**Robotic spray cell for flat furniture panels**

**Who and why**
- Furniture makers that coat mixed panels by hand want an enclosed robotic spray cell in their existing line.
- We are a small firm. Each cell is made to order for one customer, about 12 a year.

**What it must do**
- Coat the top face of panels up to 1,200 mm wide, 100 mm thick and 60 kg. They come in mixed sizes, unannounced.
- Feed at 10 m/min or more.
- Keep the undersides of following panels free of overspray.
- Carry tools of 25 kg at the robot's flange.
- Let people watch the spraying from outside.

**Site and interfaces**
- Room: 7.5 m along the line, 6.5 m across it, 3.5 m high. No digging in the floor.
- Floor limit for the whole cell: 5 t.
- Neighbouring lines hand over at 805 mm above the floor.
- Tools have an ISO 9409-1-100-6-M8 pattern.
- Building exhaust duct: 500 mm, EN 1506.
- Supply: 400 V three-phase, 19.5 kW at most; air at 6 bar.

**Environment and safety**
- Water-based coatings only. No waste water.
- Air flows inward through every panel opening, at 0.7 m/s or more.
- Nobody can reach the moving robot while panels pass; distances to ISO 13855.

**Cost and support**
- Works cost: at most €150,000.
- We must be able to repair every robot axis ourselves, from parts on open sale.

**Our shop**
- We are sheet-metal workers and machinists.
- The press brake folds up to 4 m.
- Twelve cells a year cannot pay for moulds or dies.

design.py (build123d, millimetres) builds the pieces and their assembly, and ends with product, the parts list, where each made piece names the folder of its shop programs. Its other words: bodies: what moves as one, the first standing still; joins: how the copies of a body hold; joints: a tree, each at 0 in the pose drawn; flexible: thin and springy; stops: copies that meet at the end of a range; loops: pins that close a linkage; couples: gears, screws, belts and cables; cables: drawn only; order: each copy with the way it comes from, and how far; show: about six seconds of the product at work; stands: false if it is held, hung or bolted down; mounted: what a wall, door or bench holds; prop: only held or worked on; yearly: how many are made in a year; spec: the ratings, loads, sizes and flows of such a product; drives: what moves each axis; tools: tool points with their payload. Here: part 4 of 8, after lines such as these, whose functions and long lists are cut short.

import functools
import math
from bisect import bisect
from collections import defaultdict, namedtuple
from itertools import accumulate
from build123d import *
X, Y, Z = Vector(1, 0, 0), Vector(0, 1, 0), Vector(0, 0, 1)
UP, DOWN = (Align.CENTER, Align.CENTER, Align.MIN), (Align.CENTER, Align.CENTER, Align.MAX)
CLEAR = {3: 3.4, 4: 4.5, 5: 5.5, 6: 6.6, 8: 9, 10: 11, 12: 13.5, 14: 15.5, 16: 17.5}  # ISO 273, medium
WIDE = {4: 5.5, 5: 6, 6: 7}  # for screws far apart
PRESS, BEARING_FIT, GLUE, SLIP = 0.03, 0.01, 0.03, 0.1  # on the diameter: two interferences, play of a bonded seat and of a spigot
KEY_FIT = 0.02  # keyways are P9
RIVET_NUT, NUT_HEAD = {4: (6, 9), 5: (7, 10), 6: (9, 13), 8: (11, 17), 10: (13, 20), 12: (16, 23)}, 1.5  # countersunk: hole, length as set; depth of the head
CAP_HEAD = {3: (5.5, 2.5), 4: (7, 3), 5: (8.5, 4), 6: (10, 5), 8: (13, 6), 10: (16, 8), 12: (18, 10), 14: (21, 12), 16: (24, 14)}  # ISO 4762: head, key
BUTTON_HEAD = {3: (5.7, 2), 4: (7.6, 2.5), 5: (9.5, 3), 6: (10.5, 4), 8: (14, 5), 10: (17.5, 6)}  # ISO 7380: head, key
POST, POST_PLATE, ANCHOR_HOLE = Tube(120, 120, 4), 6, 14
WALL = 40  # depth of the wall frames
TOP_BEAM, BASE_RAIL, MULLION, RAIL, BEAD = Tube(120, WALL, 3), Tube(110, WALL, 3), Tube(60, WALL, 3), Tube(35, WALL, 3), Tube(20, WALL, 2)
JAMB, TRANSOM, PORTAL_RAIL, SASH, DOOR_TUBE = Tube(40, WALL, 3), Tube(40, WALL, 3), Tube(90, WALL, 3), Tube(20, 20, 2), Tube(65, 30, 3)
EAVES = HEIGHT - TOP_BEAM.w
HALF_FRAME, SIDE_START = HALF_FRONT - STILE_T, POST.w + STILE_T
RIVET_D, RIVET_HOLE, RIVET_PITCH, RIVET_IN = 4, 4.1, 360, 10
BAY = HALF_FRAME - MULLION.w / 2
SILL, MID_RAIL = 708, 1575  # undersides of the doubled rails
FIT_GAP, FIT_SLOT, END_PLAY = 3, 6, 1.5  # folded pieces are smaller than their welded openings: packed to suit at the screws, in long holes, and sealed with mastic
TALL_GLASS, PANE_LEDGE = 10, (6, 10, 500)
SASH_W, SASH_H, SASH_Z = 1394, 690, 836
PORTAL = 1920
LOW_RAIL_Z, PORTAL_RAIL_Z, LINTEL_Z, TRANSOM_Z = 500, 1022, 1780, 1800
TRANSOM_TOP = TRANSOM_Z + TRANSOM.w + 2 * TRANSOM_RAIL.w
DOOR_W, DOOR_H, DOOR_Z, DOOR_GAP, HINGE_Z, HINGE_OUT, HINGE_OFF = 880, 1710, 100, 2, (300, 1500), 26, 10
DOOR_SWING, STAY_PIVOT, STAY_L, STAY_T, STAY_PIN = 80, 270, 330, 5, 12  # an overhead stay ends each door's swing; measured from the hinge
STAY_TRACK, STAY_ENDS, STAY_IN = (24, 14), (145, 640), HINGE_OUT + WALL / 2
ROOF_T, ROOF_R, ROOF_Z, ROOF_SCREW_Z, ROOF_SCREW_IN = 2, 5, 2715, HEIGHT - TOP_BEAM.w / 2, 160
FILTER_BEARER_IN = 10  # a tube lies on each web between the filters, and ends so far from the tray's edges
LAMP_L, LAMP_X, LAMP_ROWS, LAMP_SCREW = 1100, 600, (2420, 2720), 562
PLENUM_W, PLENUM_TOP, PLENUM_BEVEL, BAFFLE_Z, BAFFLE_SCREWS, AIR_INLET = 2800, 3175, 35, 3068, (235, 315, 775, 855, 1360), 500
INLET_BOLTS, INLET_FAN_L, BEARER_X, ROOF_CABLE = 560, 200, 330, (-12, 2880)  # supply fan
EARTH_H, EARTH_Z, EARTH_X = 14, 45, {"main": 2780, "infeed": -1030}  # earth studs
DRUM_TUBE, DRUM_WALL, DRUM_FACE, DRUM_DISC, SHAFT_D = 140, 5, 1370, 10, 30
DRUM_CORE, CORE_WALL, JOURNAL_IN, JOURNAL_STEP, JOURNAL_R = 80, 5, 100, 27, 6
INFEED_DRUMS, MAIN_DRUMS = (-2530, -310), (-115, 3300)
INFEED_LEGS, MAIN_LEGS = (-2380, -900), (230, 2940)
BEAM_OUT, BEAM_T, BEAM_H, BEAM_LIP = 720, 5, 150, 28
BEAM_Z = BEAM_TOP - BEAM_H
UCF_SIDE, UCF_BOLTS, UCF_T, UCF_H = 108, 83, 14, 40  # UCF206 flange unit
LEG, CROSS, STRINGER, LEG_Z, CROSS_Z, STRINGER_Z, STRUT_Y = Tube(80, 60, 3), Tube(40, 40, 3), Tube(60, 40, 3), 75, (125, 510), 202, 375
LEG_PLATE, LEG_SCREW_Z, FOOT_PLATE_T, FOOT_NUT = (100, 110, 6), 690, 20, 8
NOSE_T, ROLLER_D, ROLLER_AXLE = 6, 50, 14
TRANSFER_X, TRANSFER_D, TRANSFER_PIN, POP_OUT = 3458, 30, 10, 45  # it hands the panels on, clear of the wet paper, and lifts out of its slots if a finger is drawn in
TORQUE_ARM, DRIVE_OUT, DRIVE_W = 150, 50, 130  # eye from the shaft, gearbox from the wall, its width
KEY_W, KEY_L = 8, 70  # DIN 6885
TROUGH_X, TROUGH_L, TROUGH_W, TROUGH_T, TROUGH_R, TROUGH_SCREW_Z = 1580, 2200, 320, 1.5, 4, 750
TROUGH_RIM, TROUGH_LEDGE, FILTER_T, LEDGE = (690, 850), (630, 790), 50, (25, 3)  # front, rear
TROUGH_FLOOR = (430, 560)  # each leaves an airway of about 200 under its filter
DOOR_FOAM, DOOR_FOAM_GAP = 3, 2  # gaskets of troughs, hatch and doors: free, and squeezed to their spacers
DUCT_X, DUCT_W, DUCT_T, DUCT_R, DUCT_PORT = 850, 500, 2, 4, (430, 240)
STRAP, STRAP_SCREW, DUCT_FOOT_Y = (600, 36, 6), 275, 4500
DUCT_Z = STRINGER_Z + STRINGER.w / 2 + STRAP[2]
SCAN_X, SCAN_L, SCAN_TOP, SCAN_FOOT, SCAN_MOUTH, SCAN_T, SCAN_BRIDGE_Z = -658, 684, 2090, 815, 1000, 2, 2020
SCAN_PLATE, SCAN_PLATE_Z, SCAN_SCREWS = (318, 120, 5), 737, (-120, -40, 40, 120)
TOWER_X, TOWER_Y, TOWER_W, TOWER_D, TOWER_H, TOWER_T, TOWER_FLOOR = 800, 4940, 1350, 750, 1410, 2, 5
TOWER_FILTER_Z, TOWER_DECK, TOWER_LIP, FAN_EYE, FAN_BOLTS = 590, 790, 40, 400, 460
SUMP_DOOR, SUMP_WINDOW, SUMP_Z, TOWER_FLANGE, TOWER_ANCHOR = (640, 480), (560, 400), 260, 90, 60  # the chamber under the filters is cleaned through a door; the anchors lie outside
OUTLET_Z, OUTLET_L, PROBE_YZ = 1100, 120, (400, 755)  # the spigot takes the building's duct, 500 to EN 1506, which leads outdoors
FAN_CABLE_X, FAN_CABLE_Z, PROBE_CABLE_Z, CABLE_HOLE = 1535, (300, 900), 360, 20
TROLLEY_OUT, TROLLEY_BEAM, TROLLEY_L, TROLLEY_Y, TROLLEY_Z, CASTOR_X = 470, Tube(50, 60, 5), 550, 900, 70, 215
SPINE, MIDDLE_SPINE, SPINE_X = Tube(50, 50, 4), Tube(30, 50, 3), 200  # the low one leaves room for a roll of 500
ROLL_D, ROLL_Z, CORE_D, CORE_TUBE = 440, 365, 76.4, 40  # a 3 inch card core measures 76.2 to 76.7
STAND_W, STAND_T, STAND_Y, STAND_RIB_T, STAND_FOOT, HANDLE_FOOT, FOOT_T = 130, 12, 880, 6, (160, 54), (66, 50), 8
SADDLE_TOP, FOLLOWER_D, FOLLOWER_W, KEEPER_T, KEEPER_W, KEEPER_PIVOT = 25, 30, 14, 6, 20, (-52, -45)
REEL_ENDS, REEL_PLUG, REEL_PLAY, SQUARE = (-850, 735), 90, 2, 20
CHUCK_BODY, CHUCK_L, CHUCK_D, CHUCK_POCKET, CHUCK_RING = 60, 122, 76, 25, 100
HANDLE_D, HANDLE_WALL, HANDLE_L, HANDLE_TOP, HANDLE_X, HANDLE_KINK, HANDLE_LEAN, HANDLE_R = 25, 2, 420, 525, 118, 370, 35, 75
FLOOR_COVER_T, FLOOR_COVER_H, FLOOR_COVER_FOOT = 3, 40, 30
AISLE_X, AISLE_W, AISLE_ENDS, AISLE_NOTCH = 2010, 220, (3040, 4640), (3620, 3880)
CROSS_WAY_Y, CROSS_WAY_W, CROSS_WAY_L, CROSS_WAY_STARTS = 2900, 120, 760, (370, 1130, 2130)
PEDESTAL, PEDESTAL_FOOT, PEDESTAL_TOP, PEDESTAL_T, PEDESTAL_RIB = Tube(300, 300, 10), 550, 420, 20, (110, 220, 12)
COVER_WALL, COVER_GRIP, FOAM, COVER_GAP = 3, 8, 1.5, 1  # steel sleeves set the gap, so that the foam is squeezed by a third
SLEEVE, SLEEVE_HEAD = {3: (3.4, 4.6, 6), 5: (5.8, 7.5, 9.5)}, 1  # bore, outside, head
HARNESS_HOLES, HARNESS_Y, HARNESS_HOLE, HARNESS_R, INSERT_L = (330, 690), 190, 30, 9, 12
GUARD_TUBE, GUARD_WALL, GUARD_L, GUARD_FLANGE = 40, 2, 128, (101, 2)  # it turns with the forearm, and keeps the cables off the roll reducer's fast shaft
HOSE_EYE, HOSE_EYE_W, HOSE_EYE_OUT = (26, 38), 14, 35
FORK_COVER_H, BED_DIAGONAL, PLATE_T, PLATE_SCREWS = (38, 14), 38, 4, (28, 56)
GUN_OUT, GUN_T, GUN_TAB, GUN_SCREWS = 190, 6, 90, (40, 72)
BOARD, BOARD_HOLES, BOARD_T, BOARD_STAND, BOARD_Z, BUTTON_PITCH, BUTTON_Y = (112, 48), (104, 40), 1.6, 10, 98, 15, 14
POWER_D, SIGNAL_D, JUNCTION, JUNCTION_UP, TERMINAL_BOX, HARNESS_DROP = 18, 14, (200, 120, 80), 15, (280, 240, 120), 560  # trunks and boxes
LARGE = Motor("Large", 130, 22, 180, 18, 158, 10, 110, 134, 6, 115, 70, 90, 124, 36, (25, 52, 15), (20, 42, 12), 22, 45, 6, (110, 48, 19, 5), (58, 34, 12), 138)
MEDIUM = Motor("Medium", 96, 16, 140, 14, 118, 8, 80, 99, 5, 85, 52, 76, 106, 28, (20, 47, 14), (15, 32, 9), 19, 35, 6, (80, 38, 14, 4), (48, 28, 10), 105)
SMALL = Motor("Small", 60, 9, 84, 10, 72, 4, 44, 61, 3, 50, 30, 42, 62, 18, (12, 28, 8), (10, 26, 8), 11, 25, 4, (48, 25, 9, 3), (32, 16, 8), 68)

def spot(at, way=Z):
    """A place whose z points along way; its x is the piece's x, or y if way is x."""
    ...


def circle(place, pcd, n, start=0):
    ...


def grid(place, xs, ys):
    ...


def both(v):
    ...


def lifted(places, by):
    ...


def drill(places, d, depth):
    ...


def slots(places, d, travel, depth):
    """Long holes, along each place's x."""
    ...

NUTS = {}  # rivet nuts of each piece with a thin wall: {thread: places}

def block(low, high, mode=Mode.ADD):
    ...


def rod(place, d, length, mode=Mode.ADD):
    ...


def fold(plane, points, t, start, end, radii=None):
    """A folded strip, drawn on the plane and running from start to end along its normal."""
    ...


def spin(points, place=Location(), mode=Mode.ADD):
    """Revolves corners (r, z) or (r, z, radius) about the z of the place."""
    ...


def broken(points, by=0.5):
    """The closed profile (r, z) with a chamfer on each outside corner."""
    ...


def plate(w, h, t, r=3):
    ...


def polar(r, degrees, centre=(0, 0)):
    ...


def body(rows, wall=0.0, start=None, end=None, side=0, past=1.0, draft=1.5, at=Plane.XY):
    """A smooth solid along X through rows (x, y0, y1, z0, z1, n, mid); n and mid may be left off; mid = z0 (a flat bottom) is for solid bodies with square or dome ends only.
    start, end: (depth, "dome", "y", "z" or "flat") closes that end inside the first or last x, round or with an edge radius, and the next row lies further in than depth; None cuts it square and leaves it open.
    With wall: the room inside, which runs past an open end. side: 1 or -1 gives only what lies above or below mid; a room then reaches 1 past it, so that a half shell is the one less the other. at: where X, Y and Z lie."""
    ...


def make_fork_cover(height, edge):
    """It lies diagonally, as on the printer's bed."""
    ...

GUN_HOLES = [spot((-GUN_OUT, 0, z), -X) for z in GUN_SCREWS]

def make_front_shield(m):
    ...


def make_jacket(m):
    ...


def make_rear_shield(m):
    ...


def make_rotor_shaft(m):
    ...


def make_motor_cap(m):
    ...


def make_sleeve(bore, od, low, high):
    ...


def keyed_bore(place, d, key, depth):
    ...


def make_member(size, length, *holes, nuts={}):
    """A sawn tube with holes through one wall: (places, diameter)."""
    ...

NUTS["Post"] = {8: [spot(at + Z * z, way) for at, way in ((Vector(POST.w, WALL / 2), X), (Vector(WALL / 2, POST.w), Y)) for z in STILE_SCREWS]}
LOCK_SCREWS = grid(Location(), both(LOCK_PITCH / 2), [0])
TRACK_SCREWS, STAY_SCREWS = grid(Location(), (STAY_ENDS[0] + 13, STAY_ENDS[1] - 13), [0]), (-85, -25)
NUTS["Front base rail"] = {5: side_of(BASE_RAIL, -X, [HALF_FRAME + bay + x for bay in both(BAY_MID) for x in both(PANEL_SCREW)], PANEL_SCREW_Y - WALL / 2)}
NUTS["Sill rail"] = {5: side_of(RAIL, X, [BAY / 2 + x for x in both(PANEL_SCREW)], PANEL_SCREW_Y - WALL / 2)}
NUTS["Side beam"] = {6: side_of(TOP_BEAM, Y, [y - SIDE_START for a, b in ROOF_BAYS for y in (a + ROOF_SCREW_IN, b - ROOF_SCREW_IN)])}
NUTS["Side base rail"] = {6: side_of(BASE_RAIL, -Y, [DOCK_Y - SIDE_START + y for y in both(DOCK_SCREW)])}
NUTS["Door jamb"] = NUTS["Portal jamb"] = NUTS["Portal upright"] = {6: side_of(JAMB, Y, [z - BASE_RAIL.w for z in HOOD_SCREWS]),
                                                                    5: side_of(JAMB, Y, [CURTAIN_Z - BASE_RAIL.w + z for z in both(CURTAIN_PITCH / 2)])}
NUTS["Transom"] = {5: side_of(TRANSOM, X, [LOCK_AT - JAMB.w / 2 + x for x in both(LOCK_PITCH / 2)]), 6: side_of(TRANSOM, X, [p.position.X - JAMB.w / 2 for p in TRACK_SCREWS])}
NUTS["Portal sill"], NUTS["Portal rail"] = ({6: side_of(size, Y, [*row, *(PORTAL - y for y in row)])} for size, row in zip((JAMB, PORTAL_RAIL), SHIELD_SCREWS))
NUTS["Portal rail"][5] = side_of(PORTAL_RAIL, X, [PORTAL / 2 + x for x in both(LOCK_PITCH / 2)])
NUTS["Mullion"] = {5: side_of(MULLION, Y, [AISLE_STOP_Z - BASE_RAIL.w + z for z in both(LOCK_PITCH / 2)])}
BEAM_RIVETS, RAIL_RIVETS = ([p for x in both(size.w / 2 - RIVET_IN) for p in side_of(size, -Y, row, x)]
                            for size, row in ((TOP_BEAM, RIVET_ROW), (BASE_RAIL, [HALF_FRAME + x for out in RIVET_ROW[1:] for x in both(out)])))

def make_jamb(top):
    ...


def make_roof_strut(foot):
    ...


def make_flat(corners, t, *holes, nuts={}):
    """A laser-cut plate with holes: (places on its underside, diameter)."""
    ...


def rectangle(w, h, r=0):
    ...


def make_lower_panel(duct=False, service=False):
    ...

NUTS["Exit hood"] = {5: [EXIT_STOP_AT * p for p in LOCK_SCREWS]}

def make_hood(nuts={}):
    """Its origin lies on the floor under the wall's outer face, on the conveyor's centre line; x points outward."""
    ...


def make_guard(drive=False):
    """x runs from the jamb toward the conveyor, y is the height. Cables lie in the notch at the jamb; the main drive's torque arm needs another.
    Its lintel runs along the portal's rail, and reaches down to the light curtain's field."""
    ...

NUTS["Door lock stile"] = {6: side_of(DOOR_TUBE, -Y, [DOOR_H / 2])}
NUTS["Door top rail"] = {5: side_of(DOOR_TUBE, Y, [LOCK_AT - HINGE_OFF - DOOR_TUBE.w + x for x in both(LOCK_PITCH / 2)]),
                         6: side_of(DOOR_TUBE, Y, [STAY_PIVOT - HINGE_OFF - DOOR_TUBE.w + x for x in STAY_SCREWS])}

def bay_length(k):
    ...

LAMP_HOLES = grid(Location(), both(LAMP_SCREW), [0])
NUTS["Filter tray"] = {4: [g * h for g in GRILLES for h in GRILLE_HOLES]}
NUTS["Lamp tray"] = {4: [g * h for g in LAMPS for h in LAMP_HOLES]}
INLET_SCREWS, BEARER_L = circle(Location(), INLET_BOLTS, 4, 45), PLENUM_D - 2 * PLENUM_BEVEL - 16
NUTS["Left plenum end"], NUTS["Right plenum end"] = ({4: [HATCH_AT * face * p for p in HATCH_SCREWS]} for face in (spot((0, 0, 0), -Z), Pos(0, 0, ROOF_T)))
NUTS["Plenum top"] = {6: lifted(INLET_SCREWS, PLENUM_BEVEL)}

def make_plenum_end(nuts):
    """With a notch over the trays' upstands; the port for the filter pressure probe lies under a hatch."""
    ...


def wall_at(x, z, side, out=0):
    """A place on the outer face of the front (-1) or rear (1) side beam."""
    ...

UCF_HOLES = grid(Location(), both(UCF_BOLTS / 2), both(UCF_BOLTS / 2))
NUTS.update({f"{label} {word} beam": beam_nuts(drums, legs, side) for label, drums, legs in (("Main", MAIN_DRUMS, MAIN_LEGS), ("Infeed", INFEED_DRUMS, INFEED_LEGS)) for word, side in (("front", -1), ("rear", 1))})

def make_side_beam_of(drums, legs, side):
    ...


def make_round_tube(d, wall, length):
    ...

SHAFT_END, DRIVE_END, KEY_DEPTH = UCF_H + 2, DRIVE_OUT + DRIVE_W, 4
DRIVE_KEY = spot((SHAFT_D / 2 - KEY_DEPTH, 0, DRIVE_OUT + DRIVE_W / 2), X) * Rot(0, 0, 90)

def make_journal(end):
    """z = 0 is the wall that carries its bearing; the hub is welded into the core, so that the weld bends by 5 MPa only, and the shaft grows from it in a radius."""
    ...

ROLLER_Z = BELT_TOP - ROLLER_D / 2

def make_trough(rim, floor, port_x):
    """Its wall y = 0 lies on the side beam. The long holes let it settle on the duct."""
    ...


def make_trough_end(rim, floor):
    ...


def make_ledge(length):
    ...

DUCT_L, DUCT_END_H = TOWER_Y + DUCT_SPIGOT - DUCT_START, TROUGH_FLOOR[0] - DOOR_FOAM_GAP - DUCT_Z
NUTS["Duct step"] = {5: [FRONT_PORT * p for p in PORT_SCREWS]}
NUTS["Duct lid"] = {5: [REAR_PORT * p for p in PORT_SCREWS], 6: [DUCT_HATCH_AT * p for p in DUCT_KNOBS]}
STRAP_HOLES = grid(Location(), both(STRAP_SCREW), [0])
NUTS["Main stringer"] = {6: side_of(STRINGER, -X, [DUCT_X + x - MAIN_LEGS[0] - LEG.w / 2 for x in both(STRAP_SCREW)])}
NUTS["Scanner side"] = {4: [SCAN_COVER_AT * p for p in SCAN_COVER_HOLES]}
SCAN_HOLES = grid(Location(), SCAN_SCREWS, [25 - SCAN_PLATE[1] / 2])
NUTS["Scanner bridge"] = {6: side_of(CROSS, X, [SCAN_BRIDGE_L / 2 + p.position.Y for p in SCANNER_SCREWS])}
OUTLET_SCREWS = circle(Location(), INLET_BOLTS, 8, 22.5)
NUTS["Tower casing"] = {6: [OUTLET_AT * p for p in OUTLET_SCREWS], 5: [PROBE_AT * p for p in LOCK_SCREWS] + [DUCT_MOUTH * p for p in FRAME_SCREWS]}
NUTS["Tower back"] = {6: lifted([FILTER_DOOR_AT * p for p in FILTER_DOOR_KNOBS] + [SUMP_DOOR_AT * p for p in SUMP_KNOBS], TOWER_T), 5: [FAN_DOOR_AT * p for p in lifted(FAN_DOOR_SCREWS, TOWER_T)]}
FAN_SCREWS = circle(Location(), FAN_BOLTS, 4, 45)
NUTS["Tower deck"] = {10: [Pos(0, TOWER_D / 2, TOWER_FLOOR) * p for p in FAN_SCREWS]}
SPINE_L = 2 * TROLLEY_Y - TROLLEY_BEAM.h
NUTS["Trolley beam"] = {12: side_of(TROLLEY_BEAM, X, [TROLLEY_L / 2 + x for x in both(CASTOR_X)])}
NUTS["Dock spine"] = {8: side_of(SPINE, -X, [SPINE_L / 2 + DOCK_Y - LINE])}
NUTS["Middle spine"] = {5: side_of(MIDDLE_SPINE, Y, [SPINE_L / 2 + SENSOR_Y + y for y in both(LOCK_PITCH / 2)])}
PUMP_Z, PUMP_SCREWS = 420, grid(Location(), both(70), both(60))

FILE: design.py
def make_pedestal_rib():
    w, h, t = PEDESTAL_RIB
    return make_flat([(14, 0), (w, 0), (w, 20), (20, h), (0, h), (0, 14)], t)


def floor_cover(width, start, end):
    """Along y, with a ramp of 45 degrees on each side."""
    top, ramp = width / 2, width / 2 + FLOOR_COVER_H
    fold(Plane.XZ, [(-ramp - FLOOR_COVER_FOOT, 0), (-ramp, 0), (-top, FLOOR_COVER_H), (top, FLOOR_COVER_H), (ramp, 0), (ramp + FLOOR_COVER_FOOT, 0)], FLOOR_COVER_T, -end, -start)
    drill(grid(Pos(0, 0, FLOOR_COVER_T), both(ramp + FLOOR_COVER_FOOT - 10), (start + 80, end - 80)), WIDE[6], FLOOR_COVER_T)

def make_aisle_cover():
    with BuildPart() as part:
        floor_cover(AISLE_W, *AISLE_ENDS)
        block((-AISLE_W, AISLE_NOTCH[0], 0), (10 - AISLE_W / 2, AISLE_NOTCH[1], 2 * FLOOR_COVER_H), Mode.SUBTRACT)
    return part.part


def make_cross_cover():
    with BuildPart() as part:
        floor_cover(CROSS_WAY_W, 0, CROSS_WAY_L - 2)
    return part.part


# ---------------------------------------------------------------- Bought units and standard parts

def make_screw(kind, d, length):
    head, key = (CAP_HEAD if kind == "ISO4762" else BUTTON_HEAD)[d]
    high = d if kind == "ISO4762" else 0.55 * d
    with BuildPart() as part:
        spin([(0, -length), (d / 2, -length), (d / 2, 0), (head / 2, 0), *([(head / 2, high)] if kind == "ISO4762" else [(head / 2, 0.15 * high), (0.35 * head, 0.7 * high), (0.65 * key, high)]), (0, high)])
        with BuildSketch(Plane.XY.offset(high)):
            RegularPolygon(key / 2, 6, major_radius=False)
        extrude(amount=-high / 2, mode=Mode.SUBTRACT)
    return part.part


def make_tapping_screw(d, length):
    with BuildPart() as part:
        spin([(0, -length), (0.1 * d, -length), (d / 2, 0.8 * d - length), (d / 2, 0), (0.95 * d, 0), (0.95 * d, 0.48 * d), (0.62 * d, 0.83 * d), (0, 0.83 * d)])
        for a, b in ((0.4 * d, 0.1 * d), (0.1 * d, 0.4 * d)):
            block((-a, -b, 0.45 * d), (a, b, d), Mode.SUBTRACT)
    return part.part


def make_set_screw(d, length):
    with BuildPart() as part:
        rod(Pos(0, 0, -length), d, length)
        with BuildSketch():
            RegularPolygon(d / 4, 6, major_radius=False)
        extrude(amount=-d / 2, mode=Mode.SUBTRACT)
    return part.part


def make_nut(d, flats, high):
    with BuildPart() as part:
        with BuildSketch():
            RegularPolygon(flats / 2, 6, major_radius=False)
        extrude(amount=high)
        spin([(d / 2, 0), (0.49 * flats, 0), (0.6 * flats, 1), (0.6 * flats, high - 1), (0.49 * flats, high), (d / 2, high)], mode=Mode.INTERSECT)
    return part.part


def make_rivet_nut(d):
    """Its head lies flush at z = 0, its neck is swelled into the hole; the collar behind the wall is left off."""
    hole, length = RIVET_NUT[d]
    neck, outside = 1.1 * d - length, (hole + PRESS) / 2
    with BuildPart() as part:
        spin([(d / 2, -length), (outside, -length), (outside, -NUT_HEAD), (outside + NUT_HEAD, 0), (0.56 * d, 0), (0.56 * d, neck), (d / 2, neck)])
    return part.part


def make_blind_rivet():
    """Its head bears at z = 0, its shank is swelled into the hole; the collar behind the wall is left off."""
    shank = (RIVET_HOLE + PRESS) / 2
    with BuildPart() as part:
        spin([(0, -2 * RIVET_D), (shank, -2 * RIVET_D), (shank, 0), (RIVET_D, 0), (RIVET_D, 0.4), (RIVET_D / 2, 1.4), (0, 1.4)])
    return part.part


def make_earth_stud():
    with BuildPart() as part:
        spin([(0, 0), (7, 0), (7, 6), (5, 6), (5, EARTH_H - 3), (3, EARTH_H - 3), (3, EARTH_H), (0, EARTH_H)])
    return part.part


def make_mat(w, h, t):
    with BuildPart() as part:
        Box(w, h, t, align=UP)
    return part.part


def make_hexagon_bolt(d, flats, high, length):
    with BuildPart() as part:
        with BuildSketch():
            RegularPolygon(flats / 2, 6, major_radius=False)
        extrude(amount=high)
        rod(Pos(0, 0, -length), d, length)
    return part.part


CLAMP_H, WAIST_WAYS = 20, ((0, -13, POWER_D), (0, 15, SIGNAL_D), (0, 2, 6), (-16, 2, 8), (16, 2, 8))  # two trunks, brake cable, two hoses


ARM_WAYS, ELBOW_WAYS = [(0, 0, 5), *((*polar(HARNESS_R, 30 + 60 * k), 8) for k in range(6))], [(*polar(HARNESS_R, -60 * k), 7) for k in (1, 2, 3)]


def make_cable_insert(hole, length, ways):
    with BuildPart() as part:
        rod(Location(), hole + 0.5, length)
        for x, y, d in ways:
            drill([Pos(x, y, length)], d, length)
    return part.part


def make_grommet(t):
    """The sheet's face is z = 0; the conical lip is pushed through it."""
    bore, groove, rim = CABLE_HOLE / 2 - 2.5, CABLE_HOLE / 2, CABLE_HOLE / 2 + 2.5
    with BuildPart() as part:
        spin([(bore, -t - 3), (groove - 1, -t - 3), (groove + 1, -t), (groove, -t), (groove, 0), (rim, 0), (rim, 2, 0.8), (bore, 2)])
    return part.part


def make_cable_bush():
    sleeve = (GUARD_TUBE + PRESS) / 2 - GUARD_WALL
    with BuildPart() as part:
        spin([(sleeve - 2, -10), (sleeve, -10), (sleeve, 0), (GUARD_TUBE / 2, 0), (GUARD_TUBE / 2, 3), (sleeve - 2, 3, 2)])
    return part.part


def make_hose_guide():
    """The hoses slide through it along x."""
    bore, outside = HOSE_EYE
    with BuildPart() as part:
        spin([(0, -10), (3, -10), (3, 0), (6, 0), (6, HOSE_EYE_OUT - bore / 2 - 1), (0, HOSE_EYE_OUT - bore / 2 - 1)])
        spin([(bore / 2, -HOSE_EYE_W / 2, 2.5), (outside / 2, -HOSE_EYE_W / 2, 2), (outside / 2, HOSE_EYE_W / 2, 2), (bore / 2, HOSE_EYE_W / 2, 2.5)], spot((0, 0, HOSE_EYE_OUT), X))
    return part.part


def make_tube_plug(head, sleeve):
    with BuildPart() as part:
        extrude(head, amount=4)
        fillet(part.edges().group_by(Axis.Z)[-1], 1.6)
        extrude(sleeve, amount=13, dir=-Z)
    return part.part


def make_pin(d, low, high):
    with BuildPart() as part:
        spin(broken([(0, low), (d / 2, low), (d / 2, high), (0, high)]))
    return part.part


def make_box(w, h, t, holes=(), m=0, grip=0):
    """A boxed unit that stands on z = 0, with sunk screws."""
    with BuildPart() as part:
        plate(w, h, t, min(w, h) / 10)
        if holes:
            drill(lifted(holes, t), CLEAR[m], t)
            drill(lifted(holes, t), 2.4 * m, t - grip)
    return part.part


def make_flange_bearing_housing():
    with BuildPart() as part:
        plate(UCF_SIDE, UCF_SIDE, UCF_T, 12)
        spin([(0, 0), (40, 0), (38, 31, 4), (0, 31)])
        spin([(0, 0), (20.4, 0), (20.4, 11.9), (25.1, 11.9), (25.1, 24.1), (20.4, 24.1), (20.4, UCF_H), (0, UCF_H)], mode=Mode.SUBTRACT)
        drill(lifted(UCF_HOLES, UCF_T), 12, UCF_T)
    return part.part


GRUB_AT = spot((SHAFT_D / 2 + 5, 0, 35.5), X)


def make_flange_bearing_insert():
    with BuildPart() as part:
        spin([(SHAFT_D / 2, 2), (20.3, 2), (20.3, 12), (25, 12), (25, 24), (20.3, 24), (20.3, UCF_H), (SHAFT_D / 2, UCF_H)])
        drill(lifted([GRUB_AT], 1), 6, 8)
    return part.part


def make_gearmotor_case(hand):
    """The shaft runs along z; the torque arm points to +x, the motor along y toward hand."""
    with BuildPart() as part:
        with BuildSketch(Plane.XY.offset(DRIVE_OUT)):
            with Locations((0, 15 * hand)):
                RectangleRounded(140, 180, 25)
        extrude(amount=DRIVE_W)
        spin([(0, 100), (65, 100), (65, 125), (60, 125), (60, 300), (64, 300), (64, 370, 18), (0, 370)], spot((0, 0, DRIVE_OUT + DRIVE_W / 2), Y * hand))
        block((50, 230 * hand, DRIVE_OUT + 25), (88, 295 * hand, DRIVE_OUT + 105))  # terminal box
        with BuildSketch(Plane.XY.offset(DRIVE_OUT)):  # torque arm
            with Locations((TORQUE_ARM - 45, 0)):
                SlotCenterToCenter(90, 44)
        extrude(amount=8)
        rod(Pos(TORQUE_ARM, 0), 36, DRIVE_OUT)
        drill([Pos(TORQUE_ARM, 0, DRIVE_OUT + 8)], CLEAR[12], DRIVE_OUT + 8)
        drill([Pos(0, 0, DRIVE_END)], 46, DRIVE_W)
    return part.part


SLEEVE_L = DRIVE_END - UCF_H - 1
COLLAR_GRUB = spot((-SHAFT_D / 2 - 5, 0, UCF_H + 5.5), -X)


def make_hollow_shaft():
    with BuildPart() as part:
        rod(Pos(0, 0, DRIVE_END - SLEEVE_L), 45, SLEEVE_L)
        keyed_bore(Pos(0, 0, DRIVE_END), SHAFT_D + SLIP / 2, KEY_W, SLEEVE_L)
        drill(lifted([COLLAR_GRUB], 3), 6, 10)
    return part.part


def make_drag_brake_case():
    with BuildPart() as part:
        rod(Pos(0, 0, DRIVE_OUT), 150, DRIVE_W - 30)
        with BuildSketch(Plane.XY.offset(DRIVE_OUT)):
            with Locations((TORQUE_ARM - 45, 0)):
                SlotCenterToCenter(90, 44)
        extrude(amount=8)
        rod(Pos(TORQUE_ARM, 0), 36, DRIVE_OUT)
        drill([Pos(TORQUE_ARM, 0, DRIVE_OUT + 8)], CLEAR[12], DRIVE_OUT + 8)
        drill([Pos(0, 0, DRIVE_END)], 46, DRIVE_W)
    return part.part


def make_chuck_housing():
    """Like the chuck's other parts, it hangs from the stand's inner face at z = 0; -x is up."""
    with BuildPart() as part:
        plate(UCF_SIDE, UCF_SIDE, -UCF_T, 12)
        spin([(0, 0), (42, 0), (40, -CHUCK_BODY, 4), (0, -CHUCK_BODY)])
        spin([(0, 0), (20.1, 0), (20.1, -9.9), (30.1, -9.9), (30.1, -50.1), (20.1, -50.1), (20.1, -CHUCK_BODY), (0, -CHUCK_BODY)], mode=Mode.SUBTRACT)
        drill(UCF_HOLES, CLEAR[10], UCF_T)
    return part.part


def make_chuck_spindle():
    end, head, half = STAND_T + DRIVE_END, -CHUCK_BODY - 2, SQUARE / 2
    with BuildPart() as part:
        spin([(0, end), (SHAFT_D / 2 - 1, end), (SHAFT_D / 2, end - 1), (SHAFT_D / 2, -1), (20, -1), (20, -10), (30, -10), (30, -50), (20, -50), (20, head), (CHUCK_D / 2, head), (CHUCK_D / 2, -CHUCK_L), (0, -CHUCK_L)])
        block((half - SLIP / 2, -half, -CHUCK_L), (-CHUCK_D, half, CHUCK_POCKET - CHUCK_L), Mode.SUBTRACT)  # pocket for the square
        block((-half, -half, -CHUCK_L), (-CHUCK_D, half, head - 4), Mode.SUBTRACT)  # track of the ring's tongue
        slots([Pos(0, 0, STAND_T) * DRIVE_KEY * Pos(0, 0, KEY_DEPTH)], KEY_W - KEY_FIT, KEY_L - KEY_W + KEY_FIT, KEY_DEPTH)
    return part.part


def make_chuck_ring():
    """A spring holds it shut; pushed back by hand, it frees the square."""
    tongue = (SQUARE - SLIP) / 2
    with BuildPart() as part:
        add(make_sleeve(CHUCK_D + SLIP, CHUCK_RING, -CHUCK_L, CHUCK_POCKET - CHUCK_L))
        block((-SQUARE / 2, -tongue, -CHUCK_L), (-CHUCK_D / 2 - 1, tongue, CHUCK_POCKET - CHUCK_L))
    return part.part


def make_follower_stud():
    top = FOLLOWER_W + 2
    with BuildPart() as part:
        spin([(0, -STAND_T), (6, -STAND_T), (6, 0), (11, 0), (11, 0.9), (9, 0.9), (9, top - 0.9), (11, top - 0.9), (11, top), (0, top)])
        with BuildSketch(Plane.XY.offset(top)):
            RegularPolygon(3, 6, major_radius=False)
        extrude(amount=-5, mode=Mode.SUBTRACT)
    return part.part


def make_roller_axle():
    with BuildPart() as part:
        rod(Pos(0, 0, -BEAM_OUT), ROLLER_AXLE, 2 * BEAM_OUT)
        drill([spot((0, 0, s * BEAM_OUT), Z * s) for s in (-1, 1)], 8, 25)
    return part.part


def make_transfer_axle():
    shoulder, end = BEAM_OUT - 0.5, BEAM_OUT + NOSE_T + 4
    with BuildPart() as part:
        rod(Pos(0, 0, -shoulder), ROLLER_AXLE, 2 * shoulder)
        rod(Pos(0, 0, -end), TRANSFER_PIN, 2 * end)
    return part.part


def make_roller_shell(d):
    half = DRUM_FACE / 2
    with BuildPart() as part:
        bore = ROLLER_AXLE / 2 + 0.1
        spin([(bore, -half), (d / 2, -half), (d / 2, half), (bore, half), (bore, half - 12), (d / 2 - 2, half - 12), (d / 2 - 2, 12 - half), (bore, 12 - half)])
    return part.part


def make_levelling_foot():
    with BuildPart() as part:
        spin([(0, 0), (30, 0), (30, 6), (14, 20), (12, 34), (8, 34), (8, 125), (0, 125)])
    return part.part


def make_castor():
    """A levelling castor, its pad wound down beside the wheel."""
    with BuildPart() as part:
        with BuildSketch(Plane.XY.offset(TROLLEY_Z - 8)):
            RectangleRounded(74, 74, 8)
        extrude(amount=8)
        spin([(0, 0), (17, 0), (17, 12), (8, 14), (8, 26), (33, 26, 5), (35, TROLLEY_Z - 8), (6, TROLLEY_Z - 8), (6, TROLLEY_Z + 25), (0, TROLLEY_Z + 25)])
        rod(spot((-10, 36, 25), X), 42, 20)
    return part.part


def make_star_knob():
    with BuildPart() as part:
        spin([(0, -25), (4, -25), (4, 0), (9, 0), (9, 14), (20, 16), (20, 26, 4), (0, 26)])
        drill(circle(Pos(0, 0, 26), 44, 6), 12, 13)
    return part.part


def make_hinge_pin_half():
    """The pivot is z; the wall lies toward +y and the door's edge toward +x."""
    with BuildPart() as part:
        spin([(0, -50), (5, -50), (8, -42), (8, 0), (4, 0), (4, 30), (0, 30)])
        block((-3, 0, -40), (3, HINGE_OUT, -2))
    return part.part


def make_hinge_cap_half():
    with BuildPart() as part:
        spin([(4.05, 0), (8, 0), (8, 42), (5, 50), (0, 50), (0, 32), (4.05, 32)])
        block((6, -3, 2), (HINGE_OFF, 3, 40))
    return part.part


STAY_SINK, TRACK_HOLES = 5, [p * spot((0, 0, -STAY_TRACK[1]), -Z) for p in TRACK_SCREWS]
STAY_DROP, STAY_OFF, STAY_PLATE = TRANSOM_Z - (DOOR_Z + DOOR_H - DOOR_TUBE.w / 2), WALL / 2 + DOOR_GAP, 4
STAY_SWUNG = Vector(STAY_PIVOT, STAY_IN).rotate(Axis.Z, -DOOR_SWING)
STAY_OPEN = STAY_SWUNG.X + math.sqrt(STAY_L ** 2 - (STAY_IN - STAY_SWUNG.Y) ** 2) - STAY_PIN / 2  # the buffer's face, which the slider meets
BRACKET_HOLES = [spot((x, STAY_PLATE - STAY_OFF, 0), Y) for x in STAY_SCREWS]


def make_stay_track():
    """It hangs from the transom at z = 0; x runs from the hinge. The groove ends at the face of its rubber buffer."""
    (w, h), groove = STAY_TRACK, STAY_PIN / 2 + 0.2
    with BuildPart() as part:
        block((STAY_ENDS[0], -w / 2, -h), (STAY_ENDS[1], w / 2, 0))
        block((STAY_OPEN, -groove, -h), (STAY_PIVOT + STAY_L + STAY_PIN, groove, -3), Mode.SUBTRACT)
        drill(TRACK_HOLES, CLEAR[6], h)
        drill(TRACK_HOLES, 11, STAY_SINK)
    return part.part


def make_stay_arm():
    """Its origin is its pivot on the door; the slider stands up into the track."""
    with BuildPart() as part:
        with BuildSketch():
            with Locations((STAY_L / 2, 0)):
                SlotCenterToCenter(STAY_L, 20)
            Circle(4.1, mode=Mode.SUBTRACT)
        extrude(amount=STAY_T / 2, both=True)
        rod(Pos(STAY_L, 0), STAY_PIN, STAY_DROP - 5)
    return part.part


def make_stay_bracket():
    """A fork with the arm's pivot pin; the door lies toward -y."""
    gap, fork = STAY_T / 2 + 0.2, STAY_T / 2 + 4.2
    with BuildPart() as part:
        block((STAY_SCREWS[0] - 12, -STAY_OFF, -10), (12, STAY_PLATE - STAY_OFF, 10))
        for s in (-1, 1):
            block((-12, -STAY_OFF, s * gap), (12, 10, s * fork))
        rod(Pos(0, 0, -fork), 8, 2 * fork)
        drill(BRACKET_HOLES, CLEAR[6], STAY_PLATE)
    return part.part


def make_door_knob():
    with BuildPart() as part:
        spin([(0, -16), (3, -16), (3, 0), (7, 0), (7, 11), (13, 13), (13, 21, 3), (0, 21)])
    return part.part


def make_stop_station():
    with BuildPart() as part:
        add(make_box(76, 72, 56, LOCK_SCREWS, 5, 6))
        spin([(0, 56), (14, 56), (14, 76), (20, 76), (20, 88, 6), (0, 90)])
    return part.part


def make_enable_button():
    with BuildPart() as part:
        add(make_box(76, 72, 56, LOCK_SCREWS, 5, 6))
        spin([(0, 56), (15, 56), (15, 68), (12, 68), (12, 65), (0, 65)])
    return part.part


def make_luminaire():
    with BuildPart() as part:
        plate(LAMP_L, 200, 40, 15)
        plate(2 * LAMP_SCREW + 20, 40, 2)
        drill(lifted(LAMP_HOLES, 2), WIDE[4], 2)
    return part.part


def make_exhaust_fan():
    with BuildPart() as part:
        spin([(FAN_EYE / 2 - 10, 0), (FAN_BOLTS / 2 + 20, 0), (FAN_BOLTS / 2 + 20, 4), (FAN_EYE / 2, 4), (FAN_EYE / 2 - 30, 60), (210, 90), (210, 230), (105, 230), (105, 540, 25), (0, 540), (0, 200), (FAN_EYE / 2 - 40, 60)])
        drill(lifted(FAN_SCREWS, 4), CLEAR[10], 4)
    return part.part


def make_supply_fan():
    """It hangs from its flange, at z = 0."""
    r = AIR_INLET / 2 - 2
    with BuildPart() as part:
        spin([(r - 2, -INLET_FAN_L), (r, -INLET_FAN_L), (r, 0), (INLET_BOLTS / 2 + 20, 0), (INLET_BOLTS / 2 + 20, 3), (r - 2, 3)])
        rod(Pos(0, 0, -INLET_FAN_L), 160, INLET_FAN_L - 20)
        for turn in (45, 135):
            with Locations(Rot(0, 0, turn) * Pos(0, 0, -30)):
                Box(2 * r - 2, 6, 20)
        drill(lifted(INLET_SCREWS, 3), CLEAR[6], 3)
    return part.part


def make_outlet_spigot():
    r = AIR_INLET / 2
    with BuildPart() as part:
        spin([(r - 2, 0), (INLET_BOLTS / 2 + 20, 0), (INLET_BOLTS / 2 + 20, 3), (r - 0.5, 3), (r - 0.5, OUTLET_L), (r - 2, OUTLET_L)])
        for turn in (0, 90):
            with Locations(Rot(0, 0, turn) * Pos(0, 0, 10)):
                Box(2 * r - 3, 6, 6)
        drill(lifted(OUTLET_SCREWS, 3), WIDE[6], 3)
    return part.part


def make_paint_pump():
    with BuildPart() as part:
        plate(170, 150, 5)
        rod(spot((-50, 0, 75), X), 140, 100)
        block((-30, -30, 5), (30, 30, 30))
        drill(lifted(PUMP_SCREWS, 5), CLEAR[8], 5)
    return part.part


def make_spray_gun():
    """Drawn in the frame of the tool flange."""
    x = GUN_T - GUN_OUT
    with BuildPart() as part:
        with BuildSketch(Plane.XY.offset(24)):
            with Locations((x + 24, 0)):
                RectangleRounded(48, 46, 5)
        extrude(amount=68)
        drill(lifted(GUN_HOLES, -GUN_T), 6, 14)
    return part.part


def make_air_cap():
    x = GUN_T - GUN_OUT + 24
    with BuildPart() as part:
        spin([(0, 92), (24, 92), (24, 118, 3), (17, 122), (17, 132), (4, 132), (2, 138), (0, 138)], Pos(x, 0))
        for y in both(13):
            block((x - 5, y - 3, 132), (x + 5, y + 3, 144))
    return part.part


def make_standoff():
    with BuildPart() as part:
        with BuildSketch():
            RegularPolygon(2.75, 6, major_radius=False)
        extrude(amount=BOARD_STAND)
        drill([Pos(0, 0, BOARD_STAND)], 3, 7)
        rod(Pos(0, 0, -4), 3, 4)
    return part.part


# ---------------------------------------------------------------- Pieces that are sizes of the patterns above

def make_top_beam():
    return make_member(TOP_BEAM, HALF_FRAME, (BEAM_RIVETS, RIVET_HOLE))


def make_mullion():
    return make_member(MULLION, EAVES - BASE_RAIL.w, nuts=NUTS["Mullion"])


def make_glazing_rail():
    return make_member(RAIL, BAY)


def make_glazing_stile():
    return make_member(BEAD, EAVES - MID_RAIL - 2 * RAIL.w)


def make_front_roof_strut():
    return make_roof_strut(TRANSOM_TOP)


def make_rear_roof_strut():
    return make_roof_strut(LINTEL_Z + JAMB.w)


def make_portal_jamb():
    return make_jamb(LINTEL_Z + JAMB.w)


def make_door_jamb():
    return make_jamb(TRANSOM_TOP)


def make_far_door_jamb():
    return make_member(JAMB, TRANSOM_TOP - BASE_RAIL.w)


def make_portal_sill():
    return make_member(JAMB, PORTAL, nuts=NUTS["Portal sill"])


def make_portal_guard():
    return make_guard()


def make_drive_guard():
    return make_guard(drive=True)


def make_portal_tube():
    return make_member(JAMB, PORTAL)


def make_sash_rail():
    return make_member(SASH, SASH_W)


def make_sash_stile():
    return make_member(SASH, SASH_H - 2 * SASH.w)


def make_portal_upright():
    return make_jamb(EAVES)


def make_skirt_panel():
    return make_flat(rectangle(PORTAL, LOW_RAIL_Z - BASE_RAIL.w), ROOF_T)


def make_duct_panel():
    return make_lower_panel(duct=True)


def make_service_panel():
    return make_lower_panel(service=True)


def make_exit_hood():
    return make_hood(NUTS["Exit hood"])


def make_door_hinge_stile():
    return make_member(DOOR_TUBE, DOOR_H)


def make_left_plenum_end():
    return make_plenum_end(NUTS["Left plenum end"])


def make_right_plenum_end():
    return make_plenum_end(NUTS["Right plenum end"])


def make_plenum_bearer():
    return make_member(CROSS, BEARER_L)


def make_filter_bearer():
    return make_member(CROSS, bay_length(1) - 2 * FILTER_BEARER_IN)


def make_main_front_beam():
    return make_side_beam_of(MAIN_DRUMS, MAIN_LEGS, -1)


def make_main_rear_beam():
    return make_side_beam_of(MAIN_DRUMS, MAIN_LEGS, 1)


def make_infeed_front_beam():
    return make_side_beam_of(INFEED_DRUMS, INFEED_LEGS, -1)


def make_infeed_rear_beam():
    return make_side_beam_of(INFEED_DRUMS, INFEED_LEGS, 1)


def make_infeed_stringer():
    return make_member(STRINGER, INFEED_LEGS[1] - INFEED_LEGS[0] - LEG.w)


def make_leg():
    return make_member(LEG, BEAM_Z - LEG_Z - FOOT_PLATE_T)


def make_cross_tube():
    return make_member(CROSS, 2 * (BEAM_OUT - LEG.h))


def make_leg_strut():
    return make_member(CROSS, CROSS_Z[1] - CROSS_Z[0] - CROSS.w)


def make_drive_journal():
    return make_journal(DRIVE_END)


def make_plain_journal():
    return make_journal(SHAFT_END)


def make_drum_core():
    return make_round_tube(DRUM_CORE, CORE_WALL, DRUM_FACE)


def make_front_trough():
    return make_trough(TROUGH_RIM[0], TROUGH_FLOOR[0], TROUGH_X - DUCT_X)


def make_rear_trough():
    return make_trough(TROUGH_RIM[1], TROUGH_FLOOR[1], DUCT_X - TROUGH_X)


def make_front_trough_end():
    return make_trough_end(TROUGH_RIM[0], TROUGH_FLOOR[0])


def make_rear_trough_end():
    return make_trough_end(TROUGH_RIM[1], TROUGH_FLOOR[1])


def make_trough_ledge():
    return make_ledge(TROUGH_L - 10)


def make_duct_end():
    return make_flat(rectangle(DUCT_W, DUCT_END_H), DUCT_T)


def make_duct_strap():
    with BuildPart() as part:
        add(make_flat(rectangle(*STRAP[:2]), STRAP[2]))
        slots(lifted(STRAP_HOLES, STRAP[2]), CLEAR[6], FIT_SLOT, STRAP[2])
    return part.part


def make_duct_foot():
    return make_member(CROSS, DUCT_Z - LEG_Z - FOOT_PLATE_T)


def make_scanner_roof():
    return make_flat(rectangle(SCAN_L, 2 * BEAM_OUT), SCAN_T)


def make_scanner_foot():
    return make_flat(rectangle(*SCAN_PLATE[:2], 4), SCAN_PLATE[2], (SCAN_HOLES, CLEAR[8]))


def make_tower_floor():
    return make_flat(rectangle(TOWER_W + 2 * TOWER_FLANGE, TOWER_D), TOWER_FLOOR, (grid(Location(), both(TOWER_W / 2 + TOWER_ANCHOR), both(TOWER_D / 2 - 80)), ANCHOR_HOLE))


def make_tower_roof():
    return make_flat(rectangle(TOWER_W, TOWER_D), TOWER_T)


def make_tower_ledge():
    return make_ledge(TOWER_D - 30)


def make_middle_spine():
    return make_member(MIDDLE_SPINE, SPINE_L, nuts=NUTS["Middle spine"])


def make_handle_bar():
    return make_round_tube(HANDLE_D, HANDLE_WALL, HANDLE_L)


def make_reel_tube():
    return make_sleeve(CORE_TUBE - 2 * CORE_WALL, CORE_TUBE, *REEL_ENDS)


def make_belt_cover():
    return make_fork_cover(FORK_COVER_H[0], 20)


def make_cable_cover():
    return make_fork_cover(FORK_COVER_H[1], 7)


def make_large_motor_front_shield():
    return make_front_shield(LARGE)

def make_large_motor_jacket():
    return make_jacket(LARGE)


def make_large_motor_rear_shield():
    return make_rear_shield(LARGE)


def make_large_motor_shaft():
    return make_rotor_shaft(LARGE)


def make_large_motor_cap():
    return make_motor_cap(LARGE)


def make_medium_motor_front_shield():
    return make_front_shield(MEDIUM)


def make_medium_motor_jacket():
    return make_jacket(MEDIUM)


def make_medium_motor_rear_shield():
    return make_rear_shield(MEDIUM)


def make_medium_motor_shaft():
    return make_rotor_shaft(MEDIUM)


def make_medium_motor_cap():
    return make_motor_cap(MEDIUM)


def make_small_motor_front_shield():
    return make_front_shield(SMALL)


def make_small_motor_jacket():
    return make_jacket(SMALL)


def make_small_motor_rear_shield():
    return make_rear_shield(SMALL)


def make_small_motor_shaft():
    return make_rotor_shaft(SMALL)


def make_small_motor_cap():
    return make_motor_cap(SMALL)


# ---------------------------------------------------------------- Where each copy stands, in the order of assembly

AT, BODIES, JOINS, ORDER, SCREWS, UNSET = defaultdict(list), defaultdict(list, frame=[]), [], [], {}, []


def join(how, these, those):
    JOINS.extend([a, b, how] for a in these for b in those)


class Bench:
    """A frame of reference and a list of assembly steps. Ways are given in its frame."""

    def __init__(self, frame=Location(), body="frame", steps=ORDER, label=None):
        self.frame, self.body, self.steps, self.label = frame, body, steps, label

    def point(self, *at):
        return [round(v, 3) for v in (self.frame * Pos(*at)).position]

    def way(self, way):
        return [round(v, 6) for v in (self.frame * Pos(way)).position - self.frame.position]

    def at(self, place, body=None):
        return Bench(self.frame * place, body or self.body, self.steps)

    def aside(self, label):
        return Bench(self.frame, self.body, [], label)

    def copy(self, name, place, body=None):
        AT[name].append(self.frame * place)
        BODIES[body or self.body].append(copy := f"{name}-{len(AT[name])}")
        UNSET.extend((d, self.frame * place * hole, copy) for d, holes in NUTS.get(name, {}).items() for hole in holes)
        return copy

    def step(self, copies, way, travel, then=(), **words):
        if way and self.steps:
            words.update({"path": [self.way(move) for move in (way * travel, *then)]} if then else {"from": self.way(way), "travel": travel})
        self.steps.append({"put": copies, **words})
        return copies

    def put(self, name, places=Location(), way=None, travel=100, body=None, weld=(), glue=(), press=(), rests=(), **words):
        copies = self.step([self.copy(name, p, body) for p in (places if isinstance(places, list) else [places])], way, travel, **words)
        for how, others in (("weld", weld), ("glue", glue), ("press", press), ("rests", rests)):
            join(how, copies, others)
        return copies

    def unit(self, parts, place, way, travel=100, then=()):
        """The parts of one bought unit, each with its body."""
        return [[c] for c in self.step([self.copy(name, place, body) for name, body in parts.items()], way, travel, then)]

    def rivet_nuts(self):
        """Sets those of the pieces put so far, once they are welded and painted."""
        rows = defaultdict(list)
        while UNSET:
            d, place, piece = UNSET.pop(0)
            rows[d, tuple(round(v, 6) for v in Plane(place).z_dir), piece].append(place)
        for (d, way, piece), places in rows.items():
            join("crimp", Bench(body=self.body, steps=self.steps).put(f"Rivet nut M{d}", places, Vector(way), RIVET_NUT[d][1] + 2), [piece])

    def screws(self, d, length, places, grip=0, kind="ISO4762", locked=True, singly=False, then=()):
        name, ways = f"{'Cap' if kind == 'ISO4762' else 'Button'} screw M{d}x{length}" + " with nylon patch" * locked, defaultdict(list)
        SCREWS[name] = (kind, d, length)
        for p in lifted(places, grip):
            ways[tuple(round(v, 6) for v in Plane(p).z_dir), singly and len(ways)].append(p)
        for (way, _), group in ways.items():
            self.put(name, group, Vector(way), length + 2, then=then)

    def buttons(self, d, length, places, grip=0, locked=False, **how):
        self.screws(d, length, places, grip, "ISO7380", locked, **how)

    def fit(self, group, way=None, travel=100, then=(), **words):
        """The ways are given in the group's frame."""
        there = Bench(group.frame, steps=self.steps)
        there.step(["@" + group.label], way, travel, then, **words)
        self.steps.insert(-1, {"group": group.label, "steps": group.steps})


CELL, JOINTS, LOOPS, COUPLES, DRIVES, STOPS, MOUNTED, MOTORS, FEED = Bench(), [], [], [], [], [], [], [], {}


def hinge(name, on, bench, place=Location(), limits=None, **words):
    there = bench.at(place)
    JOINTS.append({"name": name, "type": "hinge", "on": on, "moves": name, "at": there.point(0, 0, 0), "axis": there.way(Z), **({"range": limits} if limits else {}), **words})


def along_x(x, y, z):
    return Pos(x, y, z) * Rot(0, 90, 0)


def along_y(x, y, z, inward=-1):
    """A member that runs to the rear; its +y side looks along x toward inward, its width is upright."""
    return Location(Plane(origin=(x, y, z), x_dir=Z * inward, z_dir=Y))


def upright(x, y, z):
    """A plate that stands on edge and faces the front."""
    return spot((x, y, z), -Y)


def earth_stud(bench, name, place, piece):
    FEED[name + " earth"] = bench.at(place)
    bench.at(place).put("Earth stud", way=Z, travel=20, weld=piece)


def pane_ledge(bench, at, inward, rail):
    """at: the middle of the pane's lower edge, on the rail's face."""
    bench.put("Pane ledge", Location(Plane(origin=Vector(at) + inward * (PANE_LEDGE[1] / 2) - Z * (PANE_LEDGE[0] / 2), x_dir=Z, z_dir=Z.cross(inward))), inward, 20, weld=rail)


def packers(bench, holes, t, way):
    """Behind a sheet of thickness t, at its screws."""
    bench.put("Packer", lifted(holes, -t - FIT_GAP), way, 40)


def sealed_cover(bench, name, gasket, screws, m=5, length=20, travel=50, place=Location()):
    """The bench's z = 0 is the face that is covered. The screws clamp the sleeves, not the plastic."""
    lid = bench.at(Pos(0, 0, COVER_GAP)).aside(f"{name.lower()} {len(AT[name]) + 1}")
    shell = lid.put(name, place)
    lid.put(f"Cover sleeve M{m}", screws, Z, travel, press=shell)
    lid.put(gasket + " gasket", place if gasket == "Fork" else Location(), -Z, 10, glue=shell)
    bench.fit(lid, Z, travel)
    bench.screws(m, length, screws, COVER_GAP + COVER_GRIP + SLEEVE_HEAD)


def flange_bearing(bench, place, body):
    bench.at(place).unit({"Flange bearing housing": None, "Flange bearing insert": body}, Location(), Z, 260)
    bench.at(place).put("Set screw M6x5 with nylon patch", GRUB_AT, X, 8, body)


def shaft_drive(bench, name, place, body, shaft):
    """A hollow-shaft unit, keyed and set-screwed on its shaft, and held by one screw through its torque arm."""
    there = bench.at(place)
    there.put("Drive key", DRIVE_KEY, X, 20, body, press=shaft)
    case, sleeve = there.unit({f"{name} case": None, f"{name} shaft": body}, Location(), Z, SLEEVE_L + 3, [Y * -120, X * -300] if body == "main head drum" else ())
    there.screws(12, 80 if "drum" in body else 70, [Pos(TORQUE_ARM, 0)], DRIVE_OUT + 8)
    there.put("Set screw M6x5 with nylon patch", COLLAR_GRUB, -X, 10, body)
    FEED[body] = there
    return case + sleeve


def roller(bench, name, x):
    place = spot((x, 0, ROLLER_Z), Y)
    bench.unit({"Guide roller axle": None, "Guide roller shell": name}, place, Z, 100)
    bench.buttons(8, 25, [wall_at(x, ROLLER_Z, side, NOSE_T) for side in (-1, 1)], locked=True)
    hinge(name, "frame", bench, place)


def levelling_feet(bench, name, places):
    for k, place in enumerate(places):
        foot = bench.at(place).aside(f"{name} foot {k + 1}")
        MOUNTED.extend(foot.put("Levelling foot"))
        foot.put("Foot lock nut", Pos(0, 0, LEG_Z - FOOT_NUT), Z, 60)
        bench.fit(foot, -Z, 60)


def foam_seal(bench, gasket, holes, piece):
    """Under the piece. The spacers stick in the foam, and limit its squeeze to a third."""
    bench.put("Door spacer", holes, -Z, 10, press=bench.put(gasket, way=-Z, travel=10, glue=piece))


def sealed_door(bench, name, holes):
    """The bench's z = 0 is the face that is covered; gives the door's outer face."""
    leaf = bench.at(Pos(0, 0, DOOR_FOAM_GAP)).aside(name.lower())
    foam_seal(leaf, name + " gasket", holes, leaf.put(name))
    bench.fit(leaf, Z, 30)
    return bench.at(Pos(0, 0, DOOR_FOAM_GAP + TOWER_T))
